A small machine builder needs a long-bed fibre laser marker for workshops that make long rulers and scales. Their bench markers reach only a few hundred millimetres, so a long ruler is moved by hand and its graduations step at every join. Each machine is built to order for one customer, who may change the blanks later. It is a middle-priced product: bought standard units are welcome, special ones must earn their place.

It runs one shift a day in a dusty workshop, inside the customer's own screened laser room. The height of the optics changes about once a batch and must hold with the power off. An emergency stop is needed at each end of the machine.

The laser, controls and PC stand in an existing cabinet behind the machine. The 30 W, 1,064 nm source comes with an armoured fibre that can't be cut or bent below 100 mm radius. It ends in an isolator 270 mm long with a 34 mm barrel. The marking card speaks XY2-100, and the motion control counts 1,000 pulses per millimetre.

The maker saws, welds and mills. Its milling table takes 2,440 mm.

| Need | Target or limit |
|---|---|
| Yearly volume | 30 |
| Travel between optics and work | 4,500 mm |
| Travel speed | 500 mm/s |
| Blanks | up to 5.2 m long, supported along their length; four abreast, each 56 wide and 28 high, at 60 mm pitch |
| Spread load of work | 500 N |
| Step between neighbouring marked sections | 0.2 mm at most |
| Height setting of the optics | 500 mm, lifting 100 N |
| Push on a person in normal running | 150 N above friction |
| Floor space | 6.7 x 1.3 m |
| Height | 2.1 m |
| Mass without cabinet | 350 kg |
| Supply, cabinet included | 220 V, 1,000 W |

---

**What the rulers ask for**

Four blanks at 60 mm pitch are 3 x 60 + 56 = 236 mm wide. The optics must cover that width at once and repeat it along 4.5 m. Cutting forces are nil, so the load cases are the 500 N of work, the moving mass (estimated at 30 kg), and a person leaning on the machine.

**Decisions**

1. **The head travels and the work lies still.** A 5.2 m blank moving 4.5 m under a fixed head needs 9.7 m of floor, against 6.7 m allowed. So a carriage runs along the rear of a fixed bed and carries a column with the optics.

2. **Mirrors mark a section, then the carriage steps.** Galvanometers swing 10° each way, which turns the beam by 0.349 rad. A 420 mm flat-field lens then reaches 420 x 0.349 = 147 mm each side. A 254 mm lens reaches only 89 mm, too little for the 118 mm needed.

3. **The bed is slotted aluminium profile on a welded steel stand.** A solid steel guide beam of 160 x 65 x 4,870 mm would weigh about 400 kg by itself. Beams of 45 x 90 profile, joined by thirteen cross members, take the work, the guide and later fixtures. Twelve M16 feet sit between stand and bed, so they also take out the stand's welding distortion. The bed is 4,850 mm plus a 1,150 mm extension, because a 5.2 m blank starting at the end stop runs past the first length. Rests 1.2 m apart would let thin blanks sag between them, and a 5.2 m blank would overhang the last by 0.5 m. So a 5 mm deck in three sheets runs the bed's whole length, on cross members at most 0.63 m apart.

4. **The guide is made in two lengths.** The 2,440 mm table decides this. Two aluminium beams, 2,430 and 2,440 mm long, are pinned end to end over a cross member. Rails and rack bridge the joint, and the two rails' own joints lie 780 mm apart, so the carriage never crosses both at once. Rail grooves and rack seat are milled in one holding, which keeps them parallel.

5. **Yaw is the error to fight.** The rail tops are at 977 mm and the rulers' tops at 948 mm. Pitch and roll therefore hardly shift the mark, but yaw acts over the 235 mm from column to lens, and over 355 mm at the blank farthest from the rails. Four preloaded size 15 blocks stand in two pairs, 200 mm apart along the travel. A 0.02 mm rail error gives 0.02 / 200 x 355 = 0.036 mm at the farthest mark.

6. **Rack and pinion drive the travel.** A 25 mm screw on supports 4.7 m apart would whirl near 120 rpm (π² x 5,150 x 0.0055 / 4.7² = 12.7 rad/s). At 25 mm lead it would have to turn at 1,200 rpm. A belt's stretch would change along the travel.
   - The pinion moves 100 mm a turn. With a 10:1 reducer and 10,000 counts a motor turn, that is exactly 1,000 counts/mm.
   - At 3,000 rpm the carriage does 3,000 / 10 x 100 / 60 = 500 mm/s.
   - The 400 W servo gives 1.27 x 10 / 0.0159 = 800 N before losses, or 750 N rated. The 2,200 N peak loads the reducer with 35 N m, and it is rated 40 N m.
   - Running needs far less. The amplifier limits thrust to 150 N above friction and keeps the rest for overtravel braking.
   - The motor plate's slots set the tooth mesh. Captive washers bridge them, so the screw heads don't sink in and lose the setting.

7. **The ends of travel stop in stages.** An inductive switch should trip just past each end, and a buffer follows at 10 mm. At full speed the moving mass holds ½ x 30 x 0.5² = 4 J and the motor's rotor about 4 J. Each buffer takes 40 J. With one squashed flat, the blocks are still at least 13 mm inside the rail ends.

8. **Height is cranked by hand.** A motor, brake and cable for one change a batch don't pay. A Tr20x4 screw has a lead angle of atan(4 / (π x 18)) = 4°, below the friction angle of steel on bronze (about 6° at a friction of 0.1), so it holds without power. A lever clamps it as well. Lifting 100 N takes about 0.2 N m, or 0.2 / 0.025 = 8 N at the 25 mm crank. A 49 mm crank would halve that, but its wheel and handle would pass 3.5 mm from the raised housing and nip fingers. The small one leaves 27.5 mm, where a finger needs 25 mm. The price is 125 turns for the full 500 mm.

9. **The column is a profile with a 14 mm back.** Two focus rails sit in grooves milled in that back. The optics' 100 N acts about 0.14 m from the rails, so blocks 62.5 mm apart carry 14 / (2 x 0.0625) = 112 N each. That is small for size 15, rated over 10 kN a block. Someone leaning on the wheel with 200 N, 0.78 m above the travel rails, loads each travel block with 200 x 0.78 / (2 x 0.112) = 700 N, which is small too.

10. **The optics are pinned, with few adjustments.** Pins in one hole or pilot and one slot locate most joints from column foot to galvanometer block; the shelf is centred on its cheeks by countersunk screws alone. The mirrors turn in their clamps to set their zeros, and the red pointer tilts. The housing slides 8 mm each way on the shelf to centre the field over the rulers, and stays square to the travel.

11. **The fibre stays whole.** The rear plate has a 52 x 48 mm window that passes the isolator's 44 x 40 mm body. A slit 28 mm conduit closes round fibre and leads. It is anchored near mid travel, so one length of slack serves both ends.

12. **Stop buttons face the people.** On the rear beam they would be reached from the front across 0.54 m of bed. So three sit on the front beam's front face, one 0.15 m from each end of the bed and one near mid length. A fourth faces the rear. The front buttons' leads cross under the deck to the connector bracket.

**Making thirty a year**

- Stand: sawn steel tube and laser-cut pads, welded and painted.
- Bed: standard profile, sawn, drilled and tapped.
- Guide, column, column cover, housing base and housing cover: five extruded sections of our own. Their dies only pay over several years.
- Carriage, slider, column ends, housing end plates and head: milled 6061, with related seats cut in one set-up.
- Neck, lens ring and handwheel: turned.
- Deck, beam caps, guard and flags: laser-cut.
- Bought: rails, blocks, rack set, reducer, servo, lead screw, galvanometers with driver, lens, switches and connectors. The four bracket sockets differ in size, so no lead fits another's.

**Assembly and service**

1. Weld the stand, bolt the bed together with its slot nuts inside, and level it.
2. Pin and screw down the guide, then fit rails, racks, switches, blocks and buffers.
3. Fit the carriage plate, lower the drive in and push it into mesh.
4. Build the column on the bench, dowel and bolt it on, then fit the wheel, and two cheeks and the shelf to its slider.
5. Assemble the optics in clean air and screw the housing to the shelf from below.
6. Close the conduit, set mirrors and pointer, and calibrate the joins.

With the head cover off, a straight driver reaches both galvanometer clamps. The housing cover lifts off after four screws.

**Check against the brief**

| Target | Verdict |
|---|---|
| 30 a year, middle price | processes suit it; not costed, and whether the five dies earn their place must be worked out before release |
| Travel 4,500 mm | drawn, but not shown: at each end the flag stands only 7 mm short of the switch's sensing axis. The switch's sideways reach must be measured; if it trips early, both switches move outward |
| Speed 500 mm/s | met at rated motor speed, with no reserve |
| Blanks 5.2 m, four abreast | met: about 5.8 m fits, and the deck runs under all of it |
| 500 N of work | to be tested |
| Step 0.2 mm | to be tested; the conduit's pull alone may shift the mark 0.06 mm |
| Height setting 500 mm, 100 N | 100 N: met, with 8 N at the crank. 500 mm: only as drawn, 210 down + 290 up from stop to stop with nothing to spare, so tolerances can make it a miss; a lower cover block or a longer column must add room |
| Push 150 N | steady push: set in the amplifier; to be tested. A blow isn't limited by that: 8 J take at least 8 / 150 = 53 mm to stop at 150 N. The carriage needs a soft bumper, which isn't in the model yet |
| Floor 6.7 x 1.3 m | met at the near end of travel: 6.06 x about 1.1 m with the conduit hanging; near mid travel its slack lies on the floor, to be tested, and can trip someone. A cable chain that never bends the fibre below 100 mm radius must carry it along the bed's rear, clear of the rear-facing stop button; its depth and drag are to be worked out |
| Height 2.1 m | met: 1.83 m with the optics at the top |
| Mass 350 kg | about 295 kg estimated; to be weighed |
| 220 V, 1,000 W | to be tested; the motor is rated 400 W |
| Stop at each end | met: at the front, 0.15 m from each end of the bed, with two more near mid length, front and rear |
| Fibre uncut, bent to 100 mm or more | uncut: met; bend radius to be tested along the whole travel |
| 1,000 pulses/mm | met |
| XY2-100 | a receiver board in the head turns it into the mirror driver's commands; to be tested |
| Dusty workshop, one shift a day | not shown: the blocks have wipers and the housing has gaskets, but rails and rack lie open. Covers for them, and their life in dust, are to be worked out |

**Weak spots still open**

- The lowest 180 mm of height setting serves only a shorter lens. The buyer has yet to say whether that is of use.
- The stand's floor pads don't adjust. A poor floor needs shims, so we must ask how flat the customer's is.

**Conduit underfoot**

The model that follows still has the loose conduit and no cable chain. That holds up its release, because the conduit can trip someone.

design.py (build123d, millimetres) builds the pieces and their assembly, and ends with product, the parts list, where each made piece names the folder of its shop programs. Part 1 of 4:

FILE: design.py
"""Long-bed fibre laser marker: a hand-cranked marking column that travels 4.5 m along a bed on a welded stand."""
import math
from functools import cache

from build123d import *


# Metric screws: pitch, clearance hole, counterbore, cap head, key
PITCH = {3: 0.5, 4: 0.7, 5: 0.8, 6: 1.0, 8: 1.25, 16: 2.0}
CLEAR = {3: 3.4, 4: 4.5, 5: 5.5, 6: 6.6, 8: 9}
SPOT = {3: 6, 4: 8, 5: 10, 6: 11, 8: 15}
CAP_HEAD = {3: 5.5, 4: 7, 5: 8.5, 6: 10, 8: 13}
BUTTON_HEAD = {3: 5.7, 4: 7.6, 5: 9.5, 6: 10.5, 8: 14}
KEY = {3: 2.5, 4: 3, 5: 4, 6: 5, 8: 6}
SMALL_KEY = {3: 2, 4: 2.5, 5: 3, 6: 4, 8: 5}
SUNK_HEAD = 2.24  # ISO 10642 head, in diameters
LEAD_IN = 0.5
STOCK = 1  # left on a profile where it is milled
PIN_D, PIN_L, PIN_SEAT, PIN_SLIP, PIN_ROOM, PIN_SLOT = 4, 12, 6, 4.02, 6.5, 2  # pressed in one piece, they enter a hole and a slot of the next

# Stand
STAND_L, STAND_W, STAND_H = 6000, 720, 680
TUBE, LEG, LOWER, BRACE, TUBE_WALL, TUBE_R = 40, 30, 25, 20, 2, 3
MID_Y = STAND_W / 2
SIDE_Y = (TUBE / 2, STAND_W - TUBE / 2)
BAY = 1610
LEG_X = (*(TUBE / 2 + k * BAY for k in range(4)), STAND_L - TUBE / 2)
LOWER_Z, BRACE_RISE = 168, 465
PAD_D, PAD_T, SEAT = 100, 5, 90
VENT_D = 4
TUBE_LENGTH = {"top rail": STAND_L - TUBE, "end tube": STAND_W - TUBE, "cross tube": STAND_W - 2 * TUBE, "leg": STAND_H - TUBE - PAD_T,
               "lower rail": BAY - LEG, "lower cross tube": STAND_W - TUBE - LEG, "brace": BRACE_RISE * math.sqrt(2)}

# Levelling feet and their plates
FOOT_X = (*(50 + k * 1200 for k in range(5)), STAND_L - 50)
FOOT_SPAN, FOOT_D, FOOT_H = 610, 90, 140
LEVEL_W, LEVEL_L, LEVEL_T, LEVEL_PITCH = 100, 680, 15, 50

# Bed of 45 x 90 slot-8 profile
BED_Z, BED_W, BED_L = 915, 540, 4850
CELL, SLOT, LIP, SLOT_ROOM, SLOT_FLOOR, CORE_D, PROFILE_WALL = 45, 8.2, 4, 20, 8.7, 6.8, 2.2
BED_UNDER, BOLT_ACCESS = BED_Z - 2 * CELL, 14
BEAM_SPAN = BED_W - CELL
CROSS_L, EXTENSION_L = BED_W - 2 * CELL, STAND_L - BED_L
BED_CROSS_X = (CELL / 2, 650, FOOT_X[1], 1850, FOOT_X[2], FOOT_X[2] + CELL, 3050, FOOT_X[3], 4250, BED_L - CELL / 2)
EXTENSION_CROSS_X = (BED_L + CELL / 2, 5425, STAND_L - CELL / 2)
CROSS_X = BED_CROSS_X + EXTENSION_CROSS_X
SHEET_T = 5
DECK_JOINTS, DECK_GAP = (0, FOOT_X[2] + CELL / 2, BED_L, STAND_L), 1  # its three sheets meet where two cross members lie side by side
DECK_Y, DECK_SCREW_Y = (112, 428), (180, 390)
WORK_Z = BED_Z + SHEET_T
STOP_X, STOP_Y, STOP_L, STOP_H, STOP_T, STOP_BAR, STOP_PITCH = 135, 275, 245, 30, 5, 15, 85
FENCE_X, FENCE_Y, FENCE_L, FENCE, FENCE_T, FENCE_HOLES, FENCE_EDGE = 200, 155, 1000, 25, 3, (50, 500, 950), 15
SIDE_STOP = (6, 20)  # pins in the deck carry the fence's line on
SIDE_STOP_X, SIDE_STOP_Y = [CROSS_X[k] - 10 for k in (4, 7, 9, 12)], FENCE_Y - SIDE_STOP[0] / 2  # they stand on the cross members' faces, beside the slots
RULER_W, RULER_H, RULER_PITCH, SHORT_RULER, LONG_RULER, LONG_RULER_X = 56, 28, 60, 950, 4850, 1130

# Linear module
TRAVEL, GUIDE_Y = 4500, 510
GUIDE_L, GUIDE_W, GUIDE_H, GUIDE_END_T = 4870, 160, 65, 10
GUIDE_JOINT = 2440  # two pinned lengths, as long as the milling table, meet over the fifth cross member; rails and rack bridge them
GUIDE_FLOOR, GUIDE_WALL, SEAT_H, SEAT_T, LEDGE_H, LEDGE_Y, LAND_Y = 10, 5, 47, 12, 25, 19, 31.5
GUIDE_SCREW_X, GUIDE_SCREW_Y = [CROSS_X[k] for k in (0, 1, 2, 4, 7, 10)], (-15, 10)
GUIDE_PORTS = [(s * 66, SEAT_H - SEAT_T / 2) for s in (-1, 1)]
RAIL_W, RAIL_H, RAIL_PITCH, RAIL_SINK = 15, 15, 60, 5.3  # HGR15 profile rail
GROOVE_W, GROOVE_DEPTH = 20, 2  # every rail is pushed against the inner shoulder of a milled groove
RAIL_X, RAIL_SPAN, LONG_RAIL, SHORT_RAIL = 15, 112, 2820, 2040  # the two tracks' joints lie 780 apart
BLOCK_L, BLOCK_W, BLOCK_H, BLOCK_HOLES, BLOCK_THREAD, BLOCK_X = 61.4, 34, 28, (26, 26), 5, (96, 296)  # HGH15CA block
MODULE, TEETH, TOOTH_PITCH, MESH = 1.5, 20, 5, 0.04  # helical rack set, 100 mm a turn
RACK_L, RACK_COUNT, RACK_H, RACK_PITCH, RACK_SINK, RACK_HOLE_Y = 960, 5, 17, 120, 7, 8.5
HELIX = math.acos(math.pi * MODULE / TOOTH_PITCH)
PINION_R, PINION_W, PINION_HUB, SHAFT_D = TEETH * TOOTH_PITCH / (2 * math.pi), 20, 11, 14
RACK_Y = LAND_Y - RACK_H + MODULE
MOTOR_X = 96
MOTOR_Y = RACK_Y - PINION_R - MESH
RACK_X = MOTOR_X - 10 * TOOTH_PITCH
BUFFER_Z, BUFFER_D, BUFFER_L, OVERRUN = 44, 40, 25, 10  # squashed flat, it still leaves the blocks wholly on their rails
SWITCH_X, SWITCH_Y, SWITCH_L, SWITCH_W, SWITCH_H, SWITCH_SEAT = 30, -17, 32, 20, 8, 5  # senses upward, 8 from its tip, and trips just past the end of travel
SWITCH_HOLES = [(24, -6.5), (24, 6.5)]
LEAD_HOLE, LEAD_HOLE_D, GUIDE_EARTH = (2720, -16), 25, (2670, -16)  # the switch leads leave the module here
LEAD_Y, LEAD_Z, CLIP_T, CLIP_HOLE, CLIP_X = -26, GUIDE_FLOOR + 3, 1, 7, (350, 950, 1550, 2150, 2550, 2900, 3350, 3950, 4550)

# Carriage and drive
CARRIAGE_X, CARRIAGE_L, CARRIAGE_T, CARRIAGE_SINK = GUIDE_END_T + BUFFER_L + OVERRUN, 300, 22, 10.5
CARRIAGE_Z = BED_Z + SEAT_H + BLOCK_H
CARRIAGE_TOP = CARRIAGE_Z + CARRIAGE_T
RIB_H, RIB_Y = 3, (-27, (RAIL_SPAN - BLOCK_W) / 2)  # the rear blocks are pushed against this rib
FLAG_T, FLAG_W, FLAG_H, FLAG_STEP, FLAG_HEAD, FLAG_PITCH = 15, 54, 52, (11, 26), (74, 20), 36  # 2 above the switches; the step clears the rack
FLAG_X = (CARRIAGE_X + FLAG_T / 2, CARRIAGE_X + CARRIAGE_L - FLAG_T / 2)
GUARD_L, GUARD_H, GUARD_T, GUARD_X, GUARD_PITCH = 84, 29, 2, 94, 68
MOTOR_PLATE, MOTOR_PLATE_HOLES, MESH_SLOT = (84, 124, 10), (56, 100), 4
MESH_SCREW_L, MESH_WASHER_D, MESH_WASHER_T = 25, 12, 1.6  # M6 with a captive ISO 10673 washer, which bridges the slot
RATIO, REDUCER_D, REDUCER_H, REDUCER_PILOT, REDUCER_PCD, PILOT_L, SHAFT_L, SHAFT_SEAT = 10, 60, 86, 40, 52, 3, 35, 30  # size 60 planetary reducer
CUP_D, CUP_BORE, CUP_FLOOR, HUB_HOLE, CUP_HOLE, CUP_HOLE_Y = 69, 61, 8, 30, 76, -1.5  # the motor plate's cup lowers the reducer to the rack
MOTOR_FRAME, MOTOR_PILOT, MOTOR_PCD, MOTOR_H = 80, 70, 90, 108  # 80 mm servo flange
MOTOR_SOCKETS, MOTOR_SOCKET_X, ELBOW = {"power": (16, 74), "encoder": (12, 95)}, -42, (20, 20)  # thread and height; the two plugs don't fit each other's socket
PINION_Z = BED_Z + LEDGE_H + RACK_H / 2
REDUCER_Z = PINION_Z + PINION_W / 2 + PINION_HUB + SHAFT_L - SHAFT_SEAT
CUP_DEPTH = CARRIAGE_TOP + MOTOR_PLATE[2] - REDUCER_Z
SLEEVE_D, FITTING_D, FITTING_L = 18, 20, (10, 24)
HOLDER_T, HOLDER_X, HOLDER_ARM, HOLDER_EYE, HOLDER_SCREW_X = 4, (114, 139), 32, (34, 155), (120, 133)  # stands behind the motor

# Column, about its own axis
COLUMN_X, COLUMN_D, COLUMN_W, COLUMN_L = 240, 85, 130, 668
COLUMN_WALL, COLUMN_BACK = 6, 14
COVER_EDGE, SLOT_EDGE, COVER_T = -34, -22, 3
COVER_PLAY = 0.5  # at each end of the sawn cover, which goes in between foot and cap
COLUMN_PORTS = [(x, s * y) for x, y in ((35, 55), (-12, 57)) for s in (-1, 1)]
COLUMN_PINS = [(36.5, -45), (36.5, 45)]
COVER_SCREW_SPAN, COVER_FOOT_SPAN = 70, 94  # the lower screws lie clear of the motor
COVER_BLOCK, COVER_BLOCK_SPAN = (15, 103, 25), 50  # it is the slider's lower stop too
COVER_BLOCK_X = -COLUMN_D / 2 + COVER_T + COVER_BLOCK[0] / 2
FOOT_PLATE, FOOT_PLATE_HOLES, DOWELS, DOWEL_SLOT = (200, 160, 20), (176, 128), [(-88, 0), (70, 0)], 9
COLUMN_Z = CARRIAGE_TOP + FOOT_PLATE[2]
CAP_Z, CAP_T, SPIGOT_H, SPIGOT_W = COLUMN_Z + COLUMN_L, 12, 15, 99
FOCUS_RAIL_L, FOCUS_RAIL_SPAN, FOCUS_RAIL_Z, FOCUS_BLOCK_Z = 640, 66, 10, (-9.5, 53)  # two more HGR15 rails, on the column's back
FOCUS_SEAT = COLUMN_D / 2 - COLUMN_BACK + GROOVE_DEPTH
SCREW_D, LEAD, NUT_D, NUT_L, NUT_FLANGE, NUT_PCD, NUT_OUTLINE = 20, 4, 26, 40, 8, 36, (46, 30)  # Tr20x4, whose root is 15.5
TOP_BEARING, FOOT_BEARING, CAP_BORE, FOOT_RELIEF, FOOT_SEAT = (12, 28, 8), (10, 26, 8), 22, 20, 9  # 6001 and 6000
FOOT_BEARING_SEAT = FOOT_BEARING[1] - 0.01
COLLAR_D, COLLAR_BORE, COLLAR_H, COLLAR_ROOM = 34, 15, 12, (35, 14)
RETAINER_D, RETAINER_T, RETAINER_BORE, RETAINER_PCD = 48, 6, 24, 37
WHEEL_Z, WHEEL_D, WHEEL_H, WHEEL_BORE, WHEEL_SET_Z, CRANK_R = 1720, 72, 44, 10, 5, 25  # leaves room for a finger beside the raised housing
WHEEL_PROFILE = [(22, 0), (22, 10), (WHEEL_D / 2, 18), (WHEEL_D / 2, WHEEL_H), (17, WHEEL_H), (11, 38)]
HANDLE_L, HANDLE_STRAIGHT, HANDLE_D, HANDLE_PIN, HANDLE_BORE, GRIP_R = 60, 8, (17, 22), (8, 50), 8.2, 3
SCALE_X, SCALE_W, SCALE_T, SCALE_L, SCALE_MARGIN, TICKS, TICK_W, TICK_DEPTH = -1, 18, 0.8, 660, 5, (4, 6, 9), 0.2, 0.3
SLIDER_Z, SLIDER_H, WING_T, CHEEK_SCREWS = 1305, 90, 10, (15, 45, 75)
SLIDER_DROP, SLIDER_W, NUT_BOSS, SLIDER_SINK, CHEEK_PINS = 38, 100, 24, 5, (6, 84)
WING_X, WING_Y = (COVER_EDGE + SLOT_EDGE) / 2, COLUMN_W / 2 + 1
FOCUS_DOWN, FOCUS_UP = SLIDER_Z - SLIDER_DROP - COLUMN_Z - COVER_BLOCK[2], CAP_Z - SPIGOT_H - SLIDER_Z - SLIDER_H
CHEEK_T, CHEEK_HOLE, SHELF_SCREW_X = 8, (-70, 55, 22), (-125, -60)
SHELF_Z, SHELF_X, SHELF_W, SHELF_T, SHELF_SLOT = SLIDER_Z + SLIDER_H, (-169, -53), 236, 10, 16  # the column cover lifts out behind it

# Optical housing: x across from the beam, y back from its front face, z up from its underside
BEAM_X, HOUSING_Y, HOUSING_Z, BEAM_H = 124, 428, SHELF_Z + SHELF_T, 57
HOUSING_L, HOUSING_W, HOUSING_END_T, BASE_H, BASE_T, HOOD_T = 455, 105, 8, 36, 10, 2
HOOD_SHOULDER = [(HOUSING_W / 2, 103), (41, 112), (37, 124)]
BASE_L = HOUSING_L - 2 * HOUSING_END_T
BASE_PORTS = [(s * 47.5, z) for s in (-1, 1) for z in (6, 30)]
HOOD_SCREW_Y, HOOD_SCREW_Z = (170, 385), 22  # both lie behind the column, where a driver reaches them
HOUSING_SCREWS = [(s * 25, y) for s in (-1, 1) for y in (42, 177)]
FRONT_PINS, SHELF_PINS, SADDLE_PINS = [(-30, 5), (30, 5)], [(0, 20), (0, 185)], [(-24, 11), (24, -11)]
GASKET_T, GASKET_W, GASKET_GAP = 2, 6, 1.4
FLOOR_SOCKET, FLOOR_SOCKET_D, MOTOR_LEAD_PLUG = (-23, 390), 20, 30
FRONT_SOCKET, FRONT_SOCKET_D, SCAN_LEAD_PLUG = (-26, 92), 16, 22
FIBRE_WINDOW, CONDUIT_HOLES, CONDUIT_D = (52, 48), (62, 54), 28
ISOLATOR_Y, BARREL_D, SADDLE_Y, SADDLE, SADDLE_HOLES, CLAMP_GAP, CLAMP_H = 100, 34, 148, (60, 36), (48, 20), 1, 24
COMBINER_Y, MOUNT_H, COMBINER, COMBINER_BORE, WEDGE_HOLES = 68, 62, (30, 26, 1.5), 14, [(-13, 4), (5, 17)]
POINTER_X, POINTER_D, POINTER_L, POINTER_BLOCK, POINTER_HOLES, POINTER_HOLE = 21, 9, 18, (8, 30), [(0, -8), (0, 8)], 10
TILT_D, TILT_T, TILT_PCD, TILT_RING, TILT_GAP, POINTER_PROUD = 28, 6, 22, 3, 2.4, 4  # three screws rock the diode 3 degrees each way on an O-ring
NECK_L, NECK_D, NECK_BORE, NECK_FLANGE, NECK_PILOT, NECK_PILOT_L, NECK_PLAY = 85, 42, 26, 8, 34, 3, 0.1
NECK_REAR_D, NECK_REAR_PCD, NECK_FRONT_D, NECK_FLATS, NECK_FRONT_HOLES, NECK_PINS = 58, 48, 80, 48, (58, 32), (24, 33)

# Scan head, about the middle of the second mirror
MIRROR_GAP, APERTURE = 15, 20
HEAD_W, HEAD_Y, HEAD_BOTTOM, HEAD_SEAM, HEAD_TOP, HEAD_R, HEAD_CHAMFER = 115, (-77, 68), -33, 25, 80, 3, 1
HEAD_FLOOR, HEAD_WALL, HEAD_REAR_WALL, HEAD_LIP, HEAD_SKIN, POCKET_R = -21, 7, 14, 8, 3, 9
HEAD_SCREW_Y = (-50, 40)
HEAD_PANEL, PANEL_DEPTH, FIN_Z, FIN_W = [(52, 13), (-38, 13), (-66, -23), (52, -23)], 2, (-13, -5, 3), 4
LENS_THREAD, LENS_PITCH, LENS_D, LENS_H, LENS_OPENING = 85, 1, 105, 22, 64  # M85 x 1 lens mount
RING_H, RING_SINK, RING_PLAY, RING_PCD = 11.5, 1.5, 0.2, 96
GALVO_D, GALVO_NOSE, GALVO_COLLAR, GALVO_L, SCAN = 22, 18, 48, 44, 10  # 10 degrees at the shaft is 0.35 rad of beam
GALVO_BLOCK_X, GALVO_FEET, GALVO_PINS, SLIT = (-36, 24), [(-27, -55), (19, -55)], [(19, -44), (-29, -44)], 1.5
GALVO_WALL, GALVO_ARM, GALVO_FOOT = (-GALVO_COLLAR, -24), (32, GALVO_COLLAR, 21), (-62, -15)  # each galvanometer's collar stops on the block
GALVO_CLAMP = 16  # from the bore's axis to its clamp screw
BOARD, BOARD_HOLES, BOARD_Y, BOARD_Z = (52, 84, 1.6), (42, 74), 19, 28
DRIVER, DRIVER_BASE, DRIVER_X, DRIVER_HOLES = (50, 76, 18), 3, 54, (42, 68)  # beside the board, on the same carrier
DRIVER_INPUTS, DRIVER_OUTPUTS, DRIVER_SOCKET_H = [(37, -8), (37, -23)], [(x, 26) for x in (42, 50, 58, 66)], 10
CARRIER_T, BOSS_H, BOSS_D, CARRIER_HOLES = 6, 3, 8, [(0, -27), (DRIVER_X, -27)]
RIBBON_AT, BOARD_OUTPUTS = (0, 28), [(19, -8), (19, -23)]  # supply and command
RIBBON_FOLD_Y, RIBBON_Z, RIBBON_R = -30, 65, 5  # its slack lies folded over the upright galvanometer, so that the cover can be laid aside
DSUB_Z, DSUB_CUT, DSUB_PITCH = 58, (42, 11), 47  # D-sub 25

# Connector bracket behind the bed: x from its middle, y from the rear beam, z from the bed's underside
BRACKET_X, BRACKET_L, BRACKET_D, BRACKET_BACK, BRACKET_FRONT, BRACKET_T, BRACKET_R = 2680, 300, 180, 85, 60, 4, 4
BRACKET_SCREW_SPAN, BRACKET_CONDUIT, BRACKET_GROMMET, STOP_BUTTON = 240, (-85, 135), (40, 35), (115, 36)
BRACKET_SOCKETS = {"power": (25, (0, 135)), "encoder": (12, (0, 85)), "signal": (20, (50, 135)), "stop": (16, (100, 90))}  # four sizes: no lead fits another's socket
SOCKET_L, SOCKET_BACK, SOCKET_NUT, PLUG_THREAD, PANEL_PITCH, PANEL_PLAY = 20, 22, 4, 6, 1.5, 0.4
BUTTON_D, BUTTON_DEPTH, GROMMET_D = 22, 36, 16
TERMINALS, TERMINALS_AT, TERMINAL_PITCH = (56, 20, 16), (105, 35), 66
BRACKET_EARTHS, HOUSING_EARTH, STAND_EARTH_X, LUG_T, LUG_L = [(x, 35) for x in (-45, -70, -95, -120)], (25, 390), 2720, 0.8, 16  # a lug for each wire

# Stop buttons on the front beam's face, at both ends and near mid length, clear of the levelling plates
STOP_BOX_X, STOP_BOX, STOP_BOX_Y, STOP_BOX_FOOT, STOP_BOX_PITCH, STOP_BOX_GLAND = (150, 2900, STAND_L - 150), (66, 66, 54), 41, 4, 50, 12
SLOT_COVER_X, SLOT_COVER_L, SLOT_COVER_W, SLOT_COVER_T, SLOT_COVER_LEG, SLOT_COVER_BARB = (480, 1380, 2930, 3830, 4730), 890, 10, 0.8, 5.5, 0.4  # strips shut the outer two's leads into the rear beam's slot

UP, DOWN, LEFT, RIGHT, FRONT, REAR = (0, 0, 1), (0, 0, -1), (-1, 0, 0), (1, 0, 0), (0, -1, 0), (0, 1, 0)
ON, UNDER = (Align.CENTER, Align.CENTER, Align.MIN), (Align.CENTER, Align.CENTER, Align.MAX)


# ---------------------------------------------------------------- patterns and hole features

def grid(dx, dy, x=0, y=0):
    return [(x + i * dx / 2, y + j * dy / 2) for i in (-1, 1) for j in (-1, 1)]


def circle(pcd, count=4, start=45):
    return [(pcd / 2 * math.cos(a), pcd / 2 * math.sin(a)) for a in (math.radians(start + 360 * k / count) for k in range(count))]


def row(length, pitch):
    count = round(length / pitch)
    return [length / 2 + pitch * (k - (count - 1) / 2) for k in range(count)]


def level(points, z, x=0, y=0):
    return [(x + u, y + v, z) for u, v in points]


def both_sides(half):
    return [*half, *((-x, y) for x, y in reversed(half))]


def facing(way, points, frame=Location()):
    """A place at each point whose z axis points the given way."""
    return [frame * Plane(origin=p, z_dir=way, x_dir=REAR if way[0] else RIGHT).location for p in points]


def drilled(way, points, d, depth):
    with Locations(*facing(way, points)):
        Cylinder(d / 2, depth, align=UNDER, mode=Mode.SUBTRACT)


def tapped(way, points, size, depth):
    """A blind thread, with the tap drill three pitches deeper."""
    drilled(way, points, size, depth)
    drilled(way, points, round(size - PITCH[size], 1), depth + 3 * PITCH[size])


def counterbored(way, points, size, depth, sink):
    drilled(way, points, CLEAR[size], depth)
    drilled(way, points, SPOT[size], sink)


def coned(way, points, d, mouth):
    with Locations(*facing(way, points)):
        Cone(d / 2, mouth / 2, (mouth - d) / 2, align=UNDER, mode=Mode.SUBTRACT)


def countersunk(way, points, size, depth):
    drilled(way, points, CLEAR[size], depth)
    coned(way, points, CLEAR[size], SUNK_HEAD * size)


def bored(way, points, d, depth):
    """A seat with its lead-in."""
    drilled(way, points, d, depth)
    coned(way, points, d, d + 2 * LEAD_IN)


def reamed(way, points, d, depth):
    """A blind pin hole with its lead-in; the drill goes deeper than the reamer."""
    bored(way, points, d, depth)
    drilled(way, points, round(d - 0.2, 1), depth + 2.5)


def pin_seats(way, points):
    reamed(way, points, PIN_D, PIN_SEAT)


def jig_reamed(way, points, d, depth):
    """A blind pin hole whose reamer stops just short of the drill's point."""
    r, floor = round(d - 0.2, 1) / 2, depth + 0.5
    bored(way, points, d, depth)
    drilled(way, points, 2 * r, floor)
    with Locations(*(place * Pos(0, 0, -floor) for place in facing(way, points))):
        Cone(0, r, 0.6 * r, align=UNDER, mode=Mode.SUBTRACT)


def jig_pin_seats(way, points):
    jig_reamed(way, points, PIN_D, PIN_SEAT)


def pin_slot(way, point, along, depth=PIN_ROOM, travel=PIN_SLOT):
    with BuildSketch(Plane(point, x_dir=along, z_dir=way)) as slot:
        SlotCenterToCenter(travel, PIN_SLIP)
    extrude(slot.sketch, -depth, mode=Mode.SUBTRACT)


def pin_holes(way, points, depth=PIN_ROOM):
    """The first pin locates in a round hole; the second only clocks, in a slot."""
    reamed(way, points[:1], PIN_SLIP, depth)
    pin_slot(way, points[1], Vector(points[1]) - Vector(points[0]), depth)


def revolved(points):
    """Revolves an outline of (radius, z) about z."""
    with BuildSketch(Plane.XZ) as half:
        Polygon(*points, align=None)
    revolve(half.sketch, Axis.Z)


def hexagon(across, z, height, mode=Mode.ADD):
    with BuildSketch(Plane.XY.offset(z)) as outline:
        RegularPolygon(across / 2, 6, major_radius=False)
    extrude(outline.sketch, height, mode=mode)


def corners(sketch, points):
    return [v for v in sketch.vertices() if any(math.hypot(v.X - x, v.Y - y) < 0.01 for x, y in points)]


# ---------------------------------------------------------------- stand

def square_tube(size, length, mitred=False, vented=True, earth=None):
    """Along x from 0; mitres leave the -y side the longer."""
    with BuildPart() as tube:
        with BuildSketch(Plane.YZ.offset(-size)):
            RectangleRounded(size, size, TUBE_R)
            RectangleRounded(size - 2 * TUBE_WALL, size - 2 * TUBE_WALL, TUBE_R - TUBE_WALL, mode=Mode.SUBTRACT)
        extrude(amount=length + 2 * size)
        split(bisect_by=Plane((0, 0, 0), z_dir=(1, -mitred, 0)))
        split(bisect_by=Plane((length, 0, 0), z_dir=(-1, -mitred, 0)))
        if vented:
            drilled(DOWN, [(length / 2, 0, -size / 2)], VENT_D, TUBE_WALL)
        if earth:
            drilled(REAR, [(earth, size / 2, 0)], 4, TUBE_WALL)
    return tube.part


def make_top_rail():
    """The thread in its inner face takes the earth lug on the rear rail, and is the front rail's vent."""
    return square_tube(TUBE, TUBE_LENGTH["top rail"], mitred=True, vented=False, earth=STAND_L - TUBE / 2 - STAND_EARTH_X)


def make_end_tube():
    return square_tube(TUBE, TUBE_LENGTH["end tube"], mitred=True)


def make_cross_tube():
    return square_tube(TUBE, TUBE_LENGTH["cross tube"])


def make_leg():
    return square_tube(LEG, TUBE_LENGTH["leg"], vented=False)


def make_lower_rail():
    return square_tube(LOWER, TUBE_LENGTH["lower rail"])


def make_lower_cross_tube():
    return square_tube(LOWER, TUBE_LENGTH["lower cross tube"])


def make_brace():
    return square_tube(BRACE, TUBE_LENGTH["brace"], mitred=True)


def make_floor_pad():
    with BuildPart() as pad:
        Cylinder(PAD_D / 2, PAD_T, align=ON)
        drilled(UP, [(0, 0, PAD_T)], 10, PAD_T)  # vents the leg
    return pad.part


def make_foot_seat():
    with BuildPart() as seat:
        with BuildSketch():
            RectangleRounded(SEAT, SEAT, 5)
        extrude(amount=PAD_T)
    return seat.part


# ---------------------------------------------------------------- bed

def make_levelling_foot():
    with BuildPart() as foot:
        revolved([(0, 6), (FOOT_D / 2, 6), (FOOT_D / 2, 11), (40, 17), (28, 24), (14, 29), (11, 36), (8, 36), (8, FOOT_H - 1), (7, FOOT_H), (0, FOOT_H)])
        hexagon(19, 30, 12)
    return foot.part


def make_foot_rubber():
    with BuildPart() as rubber:
        Cylinder(FOOT_D / 2 - 1, 6, align=ON)
    return rubber.part


def make_levelling_plate():
    with BuildPart() as plate:
        Box(LEVEL_W, LEVEL_L, LEVEL_T, align=ON)
        drilled(DOWN, [(0, s * FOOT_SPAN / 2, 0) for s in (-1, 1)], 16, LEVEL_T)
        drilled(DOWN, level(grid(LEVEL_PITCH, BEAM_SPAN), 0), CLEAR[8], LEVEL_T)
    return plate.part


@cache
def bed_section():
    face, neck, shoulder = CELL / 2, SLOT_FLOOR - 2, SLOT_ROOM / 2
    slot = [(face + 1, SLOT / 2), (face - LIP, SLOT / 2), (face - LIP, shoulder), (shoulder + 2, shoulder), (SLOT_FLOOR, neck)]
    inner, web = face - PROFILE_WALL, shoulder + PROFILE_WALL
    void = [(neck, face - SLOT_FLOOR), (shoulder + 0.2, face - web), (inner, face - web), (inner, web - face), (shoulder + 0.2, web - face), (neck, SLOT_FLOOR - face)]
    with BuildSketch() as section:
        RectangleRounded(CELL, 2 * CELL, 3)
        for s in (-1, 1):
            with Locations((0, s * face)):
                Circle(CORE_D / 2, mode=Mode.SUBTRACT)
                for angle in (0, s * 90, 180):
                    Polygon(*slot, *((u, -v) for u, v in reversed(slot)), align=None, rotation=angle, mode=Mode.SUBTRACT)
        Polygon(*reversed(both_sides(void)), align=None, mode=Mode.SUBTRACT)
        with Locations(*grid(inner + web, CELL + inner + web)):
            RectangleRounded(inner - web, inner - web, 1, mode=Mode.SUBTRACT)
    return section.sketch


def bed_profile(length, tapped_ends, cross_x=()):
    with BuildPart() as beam:
        extrude(Plane.YZ * bed_section(), length, dir=RIGHT)
        for way, x, depth in tapped_ends:
            drilled(way, [(x, 0, s * CELL / 2) for s in (-1, 1)], 8, depth)
        if cross_x:  # the cross members' bolts sit on the floor of the outer slots
            bolts = [(x, -CELL / 2, s * CELL / 2) for x in cross_x for s in (-1, 1)]
            drilled(FRONT, bolts, CLEAR[8], CELL / 2 + SLOT_FLOOR)
            drilled(FRONT, bolts, BOLT_ACCESS, LIP)
    return beam.part


def make_bed_beam():
    return bed_profile(BED_L, [(LEFT, 0, 14)], BED_CROSS_X)


def make_extension_beam():
    return bed_profile(EXTENSION_L, [(RIGHT, EXTENSION_L, 14)], [x - BED_L for x in EXTENSION_CROSS_X])


def make_cross_member():
    return bed_profile(CROSS_L, [(LEFT, 0, 22), (RIGHT, CROSS_L, 22)])


def make_beam_cap():
    with BuildPart() as cap:
        with BuildSketch():
            RectangleRounded(CELL, 2 * CELL, 3)
        extrude(amount=SHEET_T)
        drilled(UP, [(0, s * CELL / 2, SHEET_T) for s in (-1, 1)], CLEAR[8], SHEET_T)
    return cap.part


def slot_nut(size):
    """For slot 8; z = 0 bears under the lips."""
    with BuildPart() as nut:
        Box(20, 16, 6, align=UNDER)
        Box(20, SLOT - 0.4, 1.5, align=ON)
        drilled(UP, [(0, 0, 1.5)], size, 7.5)
    return nut.part


DECK_SCREWS = [(x, y) for x in CROSS_X for y in DECK_SCREW_Y]
STOP_BAR_X = STOP_X + STOP_T + STOP_BAR / 2
STOP_BAR_SCREWS = [(0, s * (STOP_L / 2 - 15)) for s in (-1, 1)]
STOP_SCREW_Y = (-STOP_PITCH, 0, STOP_PITCH)


def deck_sheet(k):
    start, end = DECK_JOINTS[k], DECK_JOINTS[k + 1]
    with BuildPart() as sheet:
        with BuildSketch():
            with Locations(((start + end) / 2, sum(DECK_Y) / 2)):
                RectangleRounded(end - start - DECK_GAP, DECK_Y[1] - DECK_Y[0], 3)
        extrude(amount=SHEET_T)
        countersunk(UP, [(x, y, SHEET_T) for x, y in DECK_SCREWS if start < x < end], 5, SHEET_T)
        bored(UP, [(x, SIDE_STOP_Y, SHEET_T) for x in SIDE_STOP_X if start < x < end], SIDE_STOP[0], SHEET_T)
    return sheet.part


def make_deck():
    with BuildPart() as deck:
        add(deck_sheet(0))
        drilled(UP, level(STOP_BAR_SCREWS, SHEET_T, STOP_BAR_X, STOP_Y) + [(FENCE_X + x, FENCE_Y - FENCE_EDGE, SHEET_T) for x in FENCE_HOLES], 5, SHEET_T)
    return deck.part


def make_middle_deck():
    return deck_sheet(1)


def make_far_deck():
    return deck_sheet(2)


def make_fence():
    with BuildPart() as fence:
        with BuildSketch(Plane.YZ):
            Polygon((0, 0), (FENCE, 0), (FENCE, FENCE_T), (FENCE_T, FENCE_T), (FENCE_T, FENCE), (0, FENCE), align=None)
        extrude(amount=FENCE_L)
        drilled(UP, [(x, FENCE_EDGE, FENCE_T) for x in FENCE_HOLES], CLEAR[5], FENCE_T)
    return fence.part


def make_stop_bar():
    with BuildPart() as bar:
        Box(STOP_BAR, STOP_L, STOP_BAR, align=ON)
        drilled(UP, level(STOP_BAR_SCREWS, STOP_BAR), CLEAR[5], STOP_BAR)
        tapped(LEFT, [(-STOP_BAR / 2, y, STOP_BAR / 2) for y in STOP_SCREW_Y], 5, 9)
    return bar.part


def make_end_stop():
    with BuildPart() as stop:
        with BuildSketch():
            RectangleRounded(STOP_L, STOP_H, 2, align=(Align.CENTER, Align.MIN))
        extrude(amount=STOP_T)
        drilled(UP, [(y, STOP_BAR / 2, STOP_T) for y in STOP_SCREW_Y], CLEAR[5], STOP_T)
    return stop.part


def ruler(length):
    with BuildPart() as blank:
        with BuildSketch(Plane.YZ) as section:
            Rectangle(RULER_W, RULER_H, align=(Align.CENTER, Align.MIN))
            fillet(section.vertices().group_by(Axis.Y)[-1], 12)
            offset(amount=-1.2, mode=Mode.SUBTRACT)
        extrude(amount=length)
    return blank.part


# ---------------------------------------------------------------- linear module

@cache
def guide_section():
    """As extruded, with stock on the rail seats and on the rack's ledge and wall."""
    out, wall, land = GUIDE_W / 2, GUIDE_W / 2 - GUIDE_WALL, SEAT_H + GROOVE_DEPTH
    with BuildSketch() as section:
        Rectangle(GUIDE_W, GUIDE_H, align=(Align.CENTER, Align.MIN))
        fillet(section.vertices(), 1.5)
        Polygon((-wall, GUIDE_H), (-wall, land), (-LAND_Y, land), (-LAND_Y, GUIDE_FLOOR), (LEDGE_Y, GUIDE_FLOOR), (LEDGE_Y, LEDGE_H + STOCK),
                (LAND_Y - STOCK, LEDGE_H + STOCK), (LAND_Y - STOCK, land), (wall, land), (wall, GUIDE_H), align=None, mode=Mode.SUBTRACT)
        with Locations(*((s * (wall + LAND_Y + GUIDE_WALL) / 2, (GUIDE_WALL + SEAT_H - SEAT_T) / 2) for s in (-1, 1))):
            RectangleRounded(wall - LAND_Y - GUIDE_WALL, SEAT_H - SEAT_T - GUIDE_WALL, 3, mode=Mode.SUBTRACT)
        with Locations(*((s * out, z) for s in (-1, 1) for z in (24, 42))):
            Rectangle(4, 4, mode=Mode.SUBTRACT)
    return section.sketch


RAIL_SCREWS = [(RAIL_X + x, s * RAIL_SPAN / 2) for s in (-1, 1) for x in row(LONG_RAIL + SHORT_RAIL, RAIL_PITCH)]
RACK_SCREWS = [(RACK_X + x, RACK_Y + RACK_HOLE_Y) for x in row(RACK_COUNT * RACK_L, RACK_PITCH)]
GUIDE_SCREWS = [(x, y) for x in GUIDE_SCREW_X for y in GUIDE_SCREW_Y]
GUIDE_FAR = GUIDE_L + 2 * GUIDE_END_T
SWITCH_SCREWS = [(x, SWITCH_Y + v) for u, v in SWITCH_HOLES for x in (SWITCH_X + u, GUIDE_FAR - SWITCH_X - u)]
CLIP_SCREWS = [(x, LEAD_Y + CLIP_HOLE) for x in CLIP_X]


def guide_ports(x):
    return [(x, y, z) for y, z in GUIDE_PORTS]


def grooves(span):
    """The middles of the grooves for two rails that lie span apart."""
    return [s * (span - RAIL_W + GROOVE_W) / 2 for s in (-1, 1)]


def guide_length(start, end):
    """Both rail seats, their shoulders and the rack's ledge and wall are milled in one holding."""
    def within(points, z):
        return [(x, y, z) for x, y in points if start < x < end]

    with BuildPart() as beam:
        extrude(Plane.YZ.offset(start) * guide_section(), end - start, dir=RIGHT)
        with BuildSketch(Plane.YZ):
            with Locations(*((y, SEAT_H) for y in grooves(RAIL_SPAN))):
                Rectangle(GROOVE_W, GROOVE_DEPTH, align=(Align.CENTER, Align.MIN))
            with Locations((LAND_Y, LEDGE_H)):
                Rectangle(LAND_Y, GUIDE_H, align=(Align.MAX, Align.MIN))
        extrude(amount=GUIDE_FAR, mode=Mode.SUBTRACT)
        drilled(UP, within(RAIL_SCREWS, SEAT_H), 4, SEAT_T)
        tapped(UP, within(RACK_SCREWS, LEDGE_H), 5, 12)
        drilled(UP, within(GUIDE_SCREWS, GUIDE_FLOOR), CLEAR[6], GUIDE_FLOOR)
        drilled(UP, within(SWITCH_SCREWS + CLIP_SCREWS, GUIDE_FLOOR), 3, GUIDE_FLOOR)
    return beam.part


def make_guide_beam():
    with BuildPart() as beam:
        add(guide_length(GUIDE_END_T, GUIDE_JOINT))
        tapped(LEFT, guide_ports(GUIDE_END_T), 6, 13)
        jig_pin_seats(RIGHT, guide_ports(GUIDE_JOINT))
    return beam.part


def make_far_guide_beam():
    with BuildPart() as beam:
        add(guide_length(GUIDE_JOINT, GUIDE_END_T + GUIDE_L))
        drilled(UP, level([LEAD_HOLE], GUIDE_FLOOR), LEAD_HOLE_D, GUIDE_FLOOR)
        drilled(UP, level([GUIDE_EARTH], GUIDE_FLOOR), 4, GUIDE_FLOOR)
        tapped(RIGHT, guide_ports(GUIDE_END_T + GUIDE_L), 6, 13)
        jig_reamed(LEFT, guide_ports(GUIDE_JOINT), PIN_SLIP, PIN_ROOM)
    return beam.part


def make_guide_end_plate():
    with BuildPart() as plate:
        with BuildSketch():
            RectangleRounded(GUIDE_W, GUIDE_H, 1.5, align=(Align.CENTER, Align.MIN))
        extrude(amount=GUIDE_END_T)
        countersunk(UP, level(GUIDE_PORTS, GUIDE_END_T), 6, GUIDE_END_T)
        drilled(UP, [(0, BUFFER_Z, GUIDE_END_T)], 8, GUIDE_END_T)
    return plate.part


def rail_section(play=0):
    side = RAIL_W / 2
    with BuildSketch(Plane.YZ) as section:
        Polygon(*both_sides([(side, 0), (side, 4), (side - 2, 6), (side - 2, 9), (side, 11), (side, RAIL_H - 1.5), (side - 1.5, RAIL_H)]), align=None)
        if play:
            offset(amount=play, kind=Kind.INTERSECTION)
    return section.sketch


def profile_rail(length):
    with BuildPart() as rail:
        extrude(rail_section(), length, dir=RIGHT)
        holes = [(x, 0, RAIL_H) for x in row(length, RAIL_PITCH)]
        drilled(UP, holes, CLEAR[4], RAIL_H)
        drilled(UP, holes, 7.5, RAIL_SINK)
    return rail.part


def make_rail_block():
    with BuildPart() as block:
        with Locations((0, 0, BLOCK_H)):
            Box(39.4, BLOCK_W, 23.7, align=UNDER)
        with Locations((0, 0, BLOCK_H - 0.7)):
            Box(BLOCK_L, BLOCK_W - 1, 22.8, align=UNDER)  # end caps with wipers
        with Locations(*facing(LEFT, [(-BLOCK_L / 2, 0, 20)])):
            Cylinder(2.5, 5.3, align=ON)  # grease nipple
        extrude(rail_section(0.04), BLOCK_L, both=True, mode=Mode.SUBTRACT)
        drilled(UP, level(grid(*BLOCK_HOLES), BLOCK_H), 4, BLOCK_THREAD)
    return block.part


PRESSURE = math.atan(math.tan(math.radians(20)) / math.cos(HELIX))  # across the axis


def make_rack():
    """y = 0 is the pitch line; each end lies in the middle of a gap."""
    lean, flank, root = RACK_H * math.tan(HELIX), math.tan(PRESSURE), 1.25 * MODULE
    tooth = [(TOOTH_PITCH / 4 - root * flank, root), (TOOTH_PITCH / 4 + MODULE * flank, -MODULE)]
    tooth += [(TOOTH_PITCH - x, y) for x, y in reversed(tooth)]
    teeth = [(k * TOOTH_PITCH + x, y) for k in range(RACK_L // TOOTH_PITCH) for x, y in tooth]
    with BuildPart() as rack:
        with BuildSketch(Plane((-lean / 2, 0, 0))):
            Polygon((0, root), *teeth, (RACK_L, root), (RACK_L, RACK_H - MODULE), (0, RACK_H - MODULE), align=None)
        extrude(amount=math.hypot(lean, RACK_H), dir=(lean, 0, RACK_H))
        holes = [(x, RACK_HOLE_Y, RACK_H) for x in row(RACK_L, RACK_PITCH)]
        drilled(UP, holes, 6, RACK_H)
        drilled(UP, holes, 9.5, RACK_SINK)
    return rack.part


def make_pinion():
    """z = 0 is the middle of the teeth, where one tooth points along +y."""
    base, root, tip = PINION_R * math.cos(PRESSURE), PINION_R - 1.25 * MODULE, PINION_R + MODULE
    twist = math.degrees(PINION_W * math.tan(HELIX) / PINION_R)

    def on_flank(r, tooth, side):
        roll = math.acos(min(base / r, 1))
        a = math.radians(90 + twist / 2 + 360 * tooth / TEETH) + side * (math.pi / (2 * TEETH) + math.tan(PRESSURE) - PRESSURE - math.tan(roll) + roll)
        return r * math.cos(a), r * math.sin(a)

    radii = [root, base, PINION_R - 0.5, PINION_R, PINION_R + 0.75, tip]
    with BuildPart() as pinion:
        with BuildSketch(Plane.XY.offset(-PINION_W / 2), mode=Mode.PRIVATE) as teeth:
            with BuildLine():
                for k in range(TEETH):
                    for side in (-1, 1):
                        Spline(*(on_flank(r, k, side) for r in radii))
                    Line(on_flank(tip, k, -1), on_flank(tip, k, 1))
                    Line(on_flank(root, k, 1), on_flank(root, k + 1, -1))
            make_face()
        add(Solid.extrude_linear_with_rotation(teeth.sketch.face(), (0, 0, -PINION_W / 2), (0, 0, PINION_W), -twist))
        with Locations((0, 0, PINION_W / 2)):
            Cylinder(12, PINION_HUB, align=ON)
        drilled(DOWN, [(0, 0, -PINION_W / 2)], SHAFT_D, PINION_W + PINION_HUB)
        with Locations((SHAFT_D / 2, 0, 0)):
            Box(4.6, 5, 2 * (PINION_W + PINION_HUB), mode=Mode.SUBTRACT)  # DIN 6885 keyway
    return pinion.part


def make_shaft_key():
    with BuildPart() as key:
        with BuildSketch(Plane.YZ):
            SlotOverall(20, 5, rotation=90)
        extrude(amount=5)
    return key.part


def make_buffer():
    with BuildPart() as buffer:
        revolved([(0, -9), (4, -9), (4, 0), (BUFFER_D / 2, 0), (BUFFER_D / 2, BUFFER_L - 4), (BUFFER_D / 2 - 4, BUFFER_L), (0, BUFFER_L)])
    return buffer.part


def make_proximity_switch():
    with BuildPart() as switch:
        Box(SWITCH_L, SWITCH_W, SWITCH_H, align=(Align.MIN, Align.CENTER, Align.MIN))
        counterbored(UP, level(SWITCH_HOLES, SWITCH_H), 3, SWITCH_H, SWITCH_H - SWITCH_SEAT)
    return switch.part


def make_cable_clip():
    with BuildPart() as clip:
        with BuildSketch(Plane.YZ):
            Rectangle(CLIP_HOLE + 4, CLIP_T, align=(Align.MIN, Align.MIN))
            with Locations((0, LEAD_Z - GUIDE_FLOOR)):
                Circle(2 + CLIP_T)
                Circle(2.05, mode=Mode.SUBTRACT)
        extrude(amount=4, both=True)
        drilled(UP, [(0, CLIP_HOLE, CLIP_T)], CLEAR[3], CLIP_T)
    return clip.part


# ---------------------------------------------------------------- carriage and drive

BLOCK_SCREWS = [p for x in BLOCK_X for s in (-1, 1) for p in grid(*BLOCK_HOLES, x, s * RAIL_SPAN / 2)]
FLAG_SCREWS = [(x, s * FLAG_PITCH / 2) for x in FLAG_X for s in (-1, 1)]
GUARD_SCREWS = [(GUARD_X + s * GUARD_PITCH / 2, -GUIDE_W / 2, CARRIAGE_T / 2) for s in (-1, 1)]
HOLDER_SCREWS = [(x, GUIDE_W / 2, CARRIAGE_T / 2) for x in HOLDER_SCREW_X]


def make_carriage_plate():
    with BuildPart() as plate:
        with BuildSketch():
            with Locations((CARRIAGE_X, 0)):
                RectangleRounded(CARRIAGE_L, GUIDE_W, 2, align=(Align.MIN, Align.CENTER))
        extrude(amount=CARRIAGE_T)
        with Locations((CARRIAGE_X, RIB_Y[0], 0)):
            Box(CARRIAGE_L, RIB_Y[1] - RIB_Y[0], RIB_H, align=(Align.MIN, Align.MIN, Align.MAX))
        drilled(UP, [(MOTOR_X, CUP_HOLE_Y, CARRIAGE_T)], CUP_HOLE, CARRIAGE_T + RIB_H)
        counterbored(UP, level(BLOCK_SCREWS, CARRIAGE_T), 4, CARRIAGE_T, CARRIAGE_SINK)
        counterbored(UP, level(FLAG_SCREWS, CARRIAGE_T), 6, CARRIAGE_T + RIB_H, CARRIAGE_SINK)
        tapped(UP, level(grid(*MOTOR_PLATE_HOLES), CARRIAGE_T, MOTOR_X), 6, 15)
        tapped(UP, level(grid(*FOOT_PLATE_HOLES), CARRIAGE_T, COLUMN_X), 8, 14)
        reamed(UP, level(DOWELS, CARRIAGE_T, COLUMN_X), 6, 12)  # blind, so that no dowel drops into the rack
        tapped(FRONT, GUARD_SCREWS, 4, 8)
        tapped(REAR, HOLDER_SCREWS, 4, 10)
    return plate.part


def make_stop_flag():
    """Flat in x and y. It trips the switches, meets the buffers, and fills the channel so that no finger reaches the pinion."""
    half, (edge, drop), wide, deep = FLAG_W / 2, FLAG_STEP, FLAG_HEAD[0] / 2, FLAG_HEAD[1]
    with BuildPart() as flag:
        with BuildSketch() as outline:
            Polygon((-wide, 0), (-wide, -deep), (-half, -deep), (-half, -FLAG_H), (edge, -FLAG_H), (edge, -drop), (half, -drop), (half, -deep), (wide, -deep), (wide, 0), align=None)
            fillet(outline.vertices(), 1.5)
        extrude(amount=FLAG_T)
        tapped(REAR, [(s * FLAG_PITCH / 2, 0, FLAG_T / 2) for s in (-1, 1)], 6, 13)
    return flag.part


def make_guard_plate():
    with BuildPart() as guard:
        with BuildSketch():
            RectangleRounded(GUARD_L, GUARD_H, 2, align=(Align.CENTER, Align.MAX))
        extrude(amount=GUARD_T)
        drilled(UP, [(s * GUARD_PITCH / 2, -CARRIAGE_T / 2, GUARD_T) for s in (-1, 1)], CLEAR[4], GUARD_T)
    return guard.part


def make_motor_plate():
    """z = 0 is the floor of its cup, on which the reducer stands."""
    length, width, thick = MOTOR_PLATE
    with BuildPart() as plate:
        with BuildSketch(Plane.XY.offset(CUP_DEPTH)):
            RectangleRounded(length, width, 4)
            with Locations(*grid(*MOTOR_PLATE_HOLES)):  # the slots set the mesh
                SlotCenterToCenter(MESH_SLOT, CLEAR[6], rotation=90, mode=Mode.SUBTRACT)
        extrude(amount=-thick)
        with Locations((0, 0, -CUP_FLOOR)):
            Cylinder(CUP_D / 2, CUP_FLOOR + CUP_DEPTH, align=ON)
        drilled(UP, [(0, 0, CUP_DEPTH)], CUP_BORE, CUP_DEPTH)
        bored(UP, [(0, 0, 0)], REDUCER_PILOT, PILOT_L + 0.5)
        drilled(UP, [(0, 0, 0)], HUB_HOLE, CUP_FLOOR)
        countersunk(DOWN, level(circle(REDUCER_PCD), -CUP_FLOOR), 5, CUP_FLOOR)
    return plate.part


def make_lead_holder():
    """Flat in x and y. The motor lead's sleeve is slid into its open eye, so that the plugs carry no pull."""
    (left, right), (x, y), half = HOLDER_X, HOLDER_EYE, HOLDER_ARM / 2
    with BuildPart() as holder:
        with BuildSketch() as outline:
            Polygon((left, 0), (right, 0), (right, y + half), (x - 12, y + half), (x - 12, y - half), (left, y - half), align=None)
            fillet(corners(outline, [(right, y + half), (left, y - half)]), 15)
            with Locations((x - FITTING_D / 2, y)):
                SlotCenterToCenter(FITTING_D, FITTING_D + PANEL_PLAY, mode=Mode.SUBTRACT)
        extrude(amount=HOLDER_T)
        drilled(UP, [(x, z, HOLDER_T) for x, y, z in HOLDER_SCREWS], CLEAR[4], HOLDER_T)
    return holder.part


def make_sleeve_fitting():
    r, (thread, body) = FITTING_D / 2, FITTING_L
    with BuildPart() as fitting:
        revolved([(0, -thread), (r, -thread), (r, 0), (r + 2, 0), (r + 2, body - 2), (r + 1, body), (0, body)])
        hexagon(FITTING_D + 5, 0, 5)
        drilled(UP, [(0, 0, body)], SLEEVE_D - 3, thread + body)
    return fitting.part


def chamfered_square(size, corner, z, height):
    with BuildSketch(Plane.XY.offset(z)) as outline:
        Rectangle(size, size)
        chamfer(outline.vertices(), corner)
    extrude(outline.sketch, height)


def motor_flange(z, height):
    with BuildSketch(Plane.XY.offset(z)) as outline:
        RectangleRounded(MOTOR_FRAME, MOTOR_FRAME, 16)
    extrude(outline.sketch, height)


SHAFT_SHOULDER, SHAFT_END = SHAFT_SEAT - SHAFT_L, -SHAFT_L

KEY_Z, MOTOR_KEY_Z, SUN_Z, SUN_SET_Z = (SHAFT_SHOULDER + SHAFT_END) / 2, -18, REDUCER_H - 33, REDUCER_H - 12


def key_seat(z):
    with BuildSketch(Plane((SHAFT_D / 2 - 3, 0, z), x_dir=REAR, z_dir=RIGHT)) as seat:
        SlotOverall(20, 5, rotation=90)
    extrude(seat.sketch, 5, mode=Mode.SUBTRACT)


def make_reducer_housing():
    pilot, r = REDUCER_PILOT / 2 - 0.02, REDUCER_D / 2
    with BuildPart() as housing:
        revolved([(8.53, -PILOT_L), (pilot - LEAD_IN, -PILOT_L), (pilot, LEAD_IN - PILOT_L), (pilot, 0), (r, 0), (r, REDUCER_H - 32), (r + 3, REDUCER_H - 32), (r + 3, REDUCER_H - 26),
                  (39, REDUCER_H - 16), (39, REDUCER_H), (12.03, REDUCER_H), (12.03, SUN_Z), (19, SUN_Z), (19, SUN_Z - 13.05), (8.53, SUN_Z - 13.05)])
        motor_flange(REDUCER_H - 14, 14)
        drilled(UP, [(0, 0, REDUCER_H)], MOTOR_PILOT + 0.04, 4)
        drilled(UP, [(0, 0, REDUCER_H)], 24.06, 14)
        drilled(DOWN, level(circle(REDUCER_PCD), 0), 5, 10)
        drilled(UP, level(circle(MOTOR_PCD), REDUCER_H), 6, 13)
        drilled(REAR, [(0, MOTOR_FRAME / 2, SUN_SET_Z)], 8, MOTOR_FRAME / 2)  # reaches the set screw
    return housing.part


def make_reducer_output():
    with BuildPart() as output:
        revolved([(0, SHAFT_END), (SHAFT_D / 2 - 0.5, SHAFT_END), (SHAFT_D / 2, SHAFT_END + 0.5), (SHAFT_D / 2, SHAFT_SHOULDER), (8.5, SHAFT_SHOULDER),
                  (8.5, SUN_Z - 13), (18, SUN_Z - 13), (18, SUN_Z - 0.05), (5.5, SUN_Z - 0.05), (5.5, SUN_Z - 10), (0, SUN_Z - 10)])
        key_seat(KEY_Z)
        drilled(DOWN, [(0, 0, SHAFT_END)], 5, 12)
    return output.part


def make_reducer_sun():
    with BuildPart() as sun:
        revolved([(r, SUN_Z + z) for r, z in ((0, -9.5), (5, -9.5), (5, 0), (12, 0), (12, 27), (SHAFT_D / 2, 27), (SHAFT_D / 2, 2), (0, 2))])
        with Locations((SHAFT_D / 2, 0, SUN_Z + 3)):
            Box(4.6, 5, 24, align=ON, mode=Mode.SUBTRACT)
        drilled(REAR, [(0, 12, SUN_SET_Z)], 5, 12)
    return sun.part


def make_motor_stator():
    with BuildPart() as stator:
        motor_flange(0, 10)
        chamfered_square(74, 19, 10, MOTOR_H - 10)
        for z, height in ((10, 40), (51, 38), (90, MOTOR_H - 92)):  # winding case, bearing shield, encoder cap
            chamfered_square(76, 21, z, height)
        Cylinder(MOTOR_PILOT / 2, 3, align=UNDER)
        drilled(UP, level(circle(MOTOR_PCD), 10), CLEAR[6], 10)
        drilled(UP, level(circle(58), MOTOR_H), 7, 2)
        drilled(DOWN, [(0, 0, -3)], SHAFT_D + 0.06, 93)
        drilled(UP, [(0, 0, 55.05)], 41, 36.1)
        drilled(UP, [(0, 0, 98)], 38, 12)
        for d, z in MOTOR_SOCKETS.values():
            with Locations(*facing(LEFT, [(MOTOR_SOCKET_X, 0, z)])):
                Box(22, 22, 6, align=UNDER)
                Cylinder(d / 2, 8, align=ON)
    return stator.part


def make_motor_rotor():
    with BuildPart() as rotor:
        revolved([(0, -30), (SHAFT_D / 2, -30), (SHAFT_D / 2, 19), (20, 19), (20, 55), (SHAFT_D / 2, 55), (SHAFT_D / 2, 90), (17, 90), (17, 92), (0, 92)])  # the disc is the encoder's
        key_seat(MOTOR_KEY_Z)
    return rotor.part


def motor_plug(d):
    """Angled: its lead leaves along +x."""
    r, (height, reach) = d / 2, ELBOW
    with BuildPart() as plug:
        revolved([(r, 0), (r + 1.5, 0), (r + 1.5, 12), (r + 0.5, 12), (r + 0.5, height + 5), (r - 1.5, height + 7), (0, height + 7), (0, 8), (r, 8)])
        with Locations(*facing(RIGHT, [(0, 0, height)])):
            Cylinder(r - 2, reach, align=ON)
    return plug.part


# ---------------------------------------------------------------- column

COVER_SCREWS = [(-COLUMN_D / 2, s * COVER_SCREW_SPAN / 2) for s in (-1, 1)]
COVER_FOOT_SCREWS = [(-COLUMN_D / 2, s * COVER_FOOT_SPAN / 2) for s in (-1, 1)]
COVER_BLOCK_SCREWS = [(COVER_BLOCK_X, s * COVER_BLOCK_SPAN / 2) for s in (-1, 1)]
NUT_SCREWS = circle(NUT_PCD, 2, 0)
RETAINER_SCREWS = circle(RETAINER_PCD, 3, 60)
LOCK_Z, LOCK_HOLE = CAP_Z - SPIGOT_H / 2, 8
LOCK_SEAT = COLLAR_BORE - 0.06  # the plain part of the screw, which the lock's stud pinches against the collar's far side
FOCUS_RAIL_SCREWS = [(FOCUS_SEAT, s * FOCUS_RAIL_SPAN / 2, FOCUS_RAIL_Z + z) for s in (-1, 1) for z in row(FOCUS_RAIL_L, RAIL_PITCH)]


def make_column_foot():
    length, width, thick = FOOT_PLATE
    with BuildPart() as foot:
        with BuildSketch():
            RectangleRounded(length, width, 2)
        extrude(amount=thick)
        with BuildSketch():
            with Locations(DOWELS[1]):  # this dowel only clocks the column
                SlotCenterToCenter(2, 6.02)
        extrude(amount=DOWEL_SLOT, mode=Mode.SUBTRACT)
        counterbored(UP, level(grid(*FOOT_PLATE_HOLES), thick), 8, thick, 9)
        pin_holes(UP, level(COLUMN_PINS, thick))
        bored(UP, [(0, 0, thick)], FOOT_BEARING_SEAT, FOOT_SEAT)
        drilled(UP, [(0, 0, thick)], FOOT_RELIEF, FOOT_SEAT + 1)
        drilled(UP, level(DOWELS[:1], thick), 6, thick)
        coned(DOWN, level(DOWELS[:1], 0), 6, 6 + 2 * LEAD_IN)
        counterbored(DOWN, level(COLUMN_PORTS, 0), 6, thick, 9)
        counterbored(DOWN, level(COVER_BLOCK_SCREWS, 0), 4, thick, 8)
    return foot.part


@cache
def column_section():
    back, side = COLUMN_D / 2, COLUMN_W / 2
    inner = side - COLUMN_WALL
    half = [(SLOT_EDGE, side), (back, side), (back, 0), (back - COLUMN_BACK, 0), (back - COLUMN_BACK, inner), (-6, inner), (-6, 51), (-18, 51), (-18, inner), (SLOT_EDGE, inner)]
    with BuildSketch() as section:
        Polygon(*reversed(half), align=None)
        fillet(corners(section, [(back, side)]), 4)
        fillet(corners(section, half[4:9]), 1.5)
        with Locations((SCALE_X, side)):
            Rectangle(SCALE_W + 0.4, 2 * SCALE_T, mode=Mode.SUBTRACT)
        with Locations((33, side)):
            Rectangle(4, 4, mode=Mode.SUBTRACT)
        with Locations((18, side)):
            Rectangle(1.6, 1.6, mode=Mode.SUBTRACT)
        mirror(about=Plane.XZ)
        with Locations(*COLUMN_PORTS):
            Circle((6 - PITCH[6]) / 2, mode=Mode.SUBTRACT)
    return section.sketch


def make_column_body():
    """Its rail seats and both ends are milled in one holding."""
    with BuildPart() as body:
        extrude(column_section(), COLUMN_L, dir=UP)
        with Locations(*((FOCUS_SEAT, y, 0) for y in grooves(FOCUS_RAIL_SPAN))):
            Box(GROOVE_DEPTH, GROOVE_W, COLUMN_L, align=(Align.MAX, Align.CENTER, Align.MIN), mode=Mode.SUBTRACT)
        drilled(LEFT, FOCUS_RAIL_SCREWS, 4, COLUMN_BACK)
        for way, z in ((DOWN, 0), (UP, COLUMN_L)):
            drilled(way, level(COLUMN_PORTS, z), 6, 17)
            jig_pin_seats(way, level(COLUMN_PINS, z))
        drilled(RIGHT, [(COLUMN_D / 2, 0, LOCK_Z - COLUMN_Z)], LOCK_HOLE, COLUMN_BACK)
    return body.part


@cache
def column_cover_section():
    face, side = -COLUMN_D / 2, COLUMN_W / 2
    half = [(face, side), (COVER_EDGE, side), (COVER_EDGE, 55), (face + COVER_T, 52)]
    with BuildSketch() as section:
        Polygon(*((x, -y) for x, y in half), *reversed(half), align=None)
        fillet(section.vertices().group_by(Axis.X)[0], 1.5)
    return section.sketch


def make_column_cover():
    with BuildPart() as cover:
        extrude(Plane.XY.offset(COVER_PLAY) * column_cover_section(), COLUMN_L - 2 * COVER_PLAY, dir=UP)
        countersunk(LEFT, level(COVER_SCREWS, LOCK_Z - COLUMN_Z) + level(COVER_FOOT_SCREWS, COVER_BLOCK[2] / 2), 3, COVER_T)
    return cover.part


def make_cover_block():
    with BuildPart() as block:
        Box(*COVER_BLOCK, align=ON)
        tapped(DOWN, [(0, y, 0) for x, y in COVER_BLOCK_SCREWS], 4, 10)
        tapped(LEFT, [(-COVER_BLOCK[0] / 2, y, COVER_BLOCK[2] / 2) for x, y in COVER_FOOT_SCREWS], 3, 9)
    return block.part


SPIGOT_X = (-COLUMN_D / 2 + COVER_T, COLUMN_D / 2 - COLUMN_BACK - 0.5)
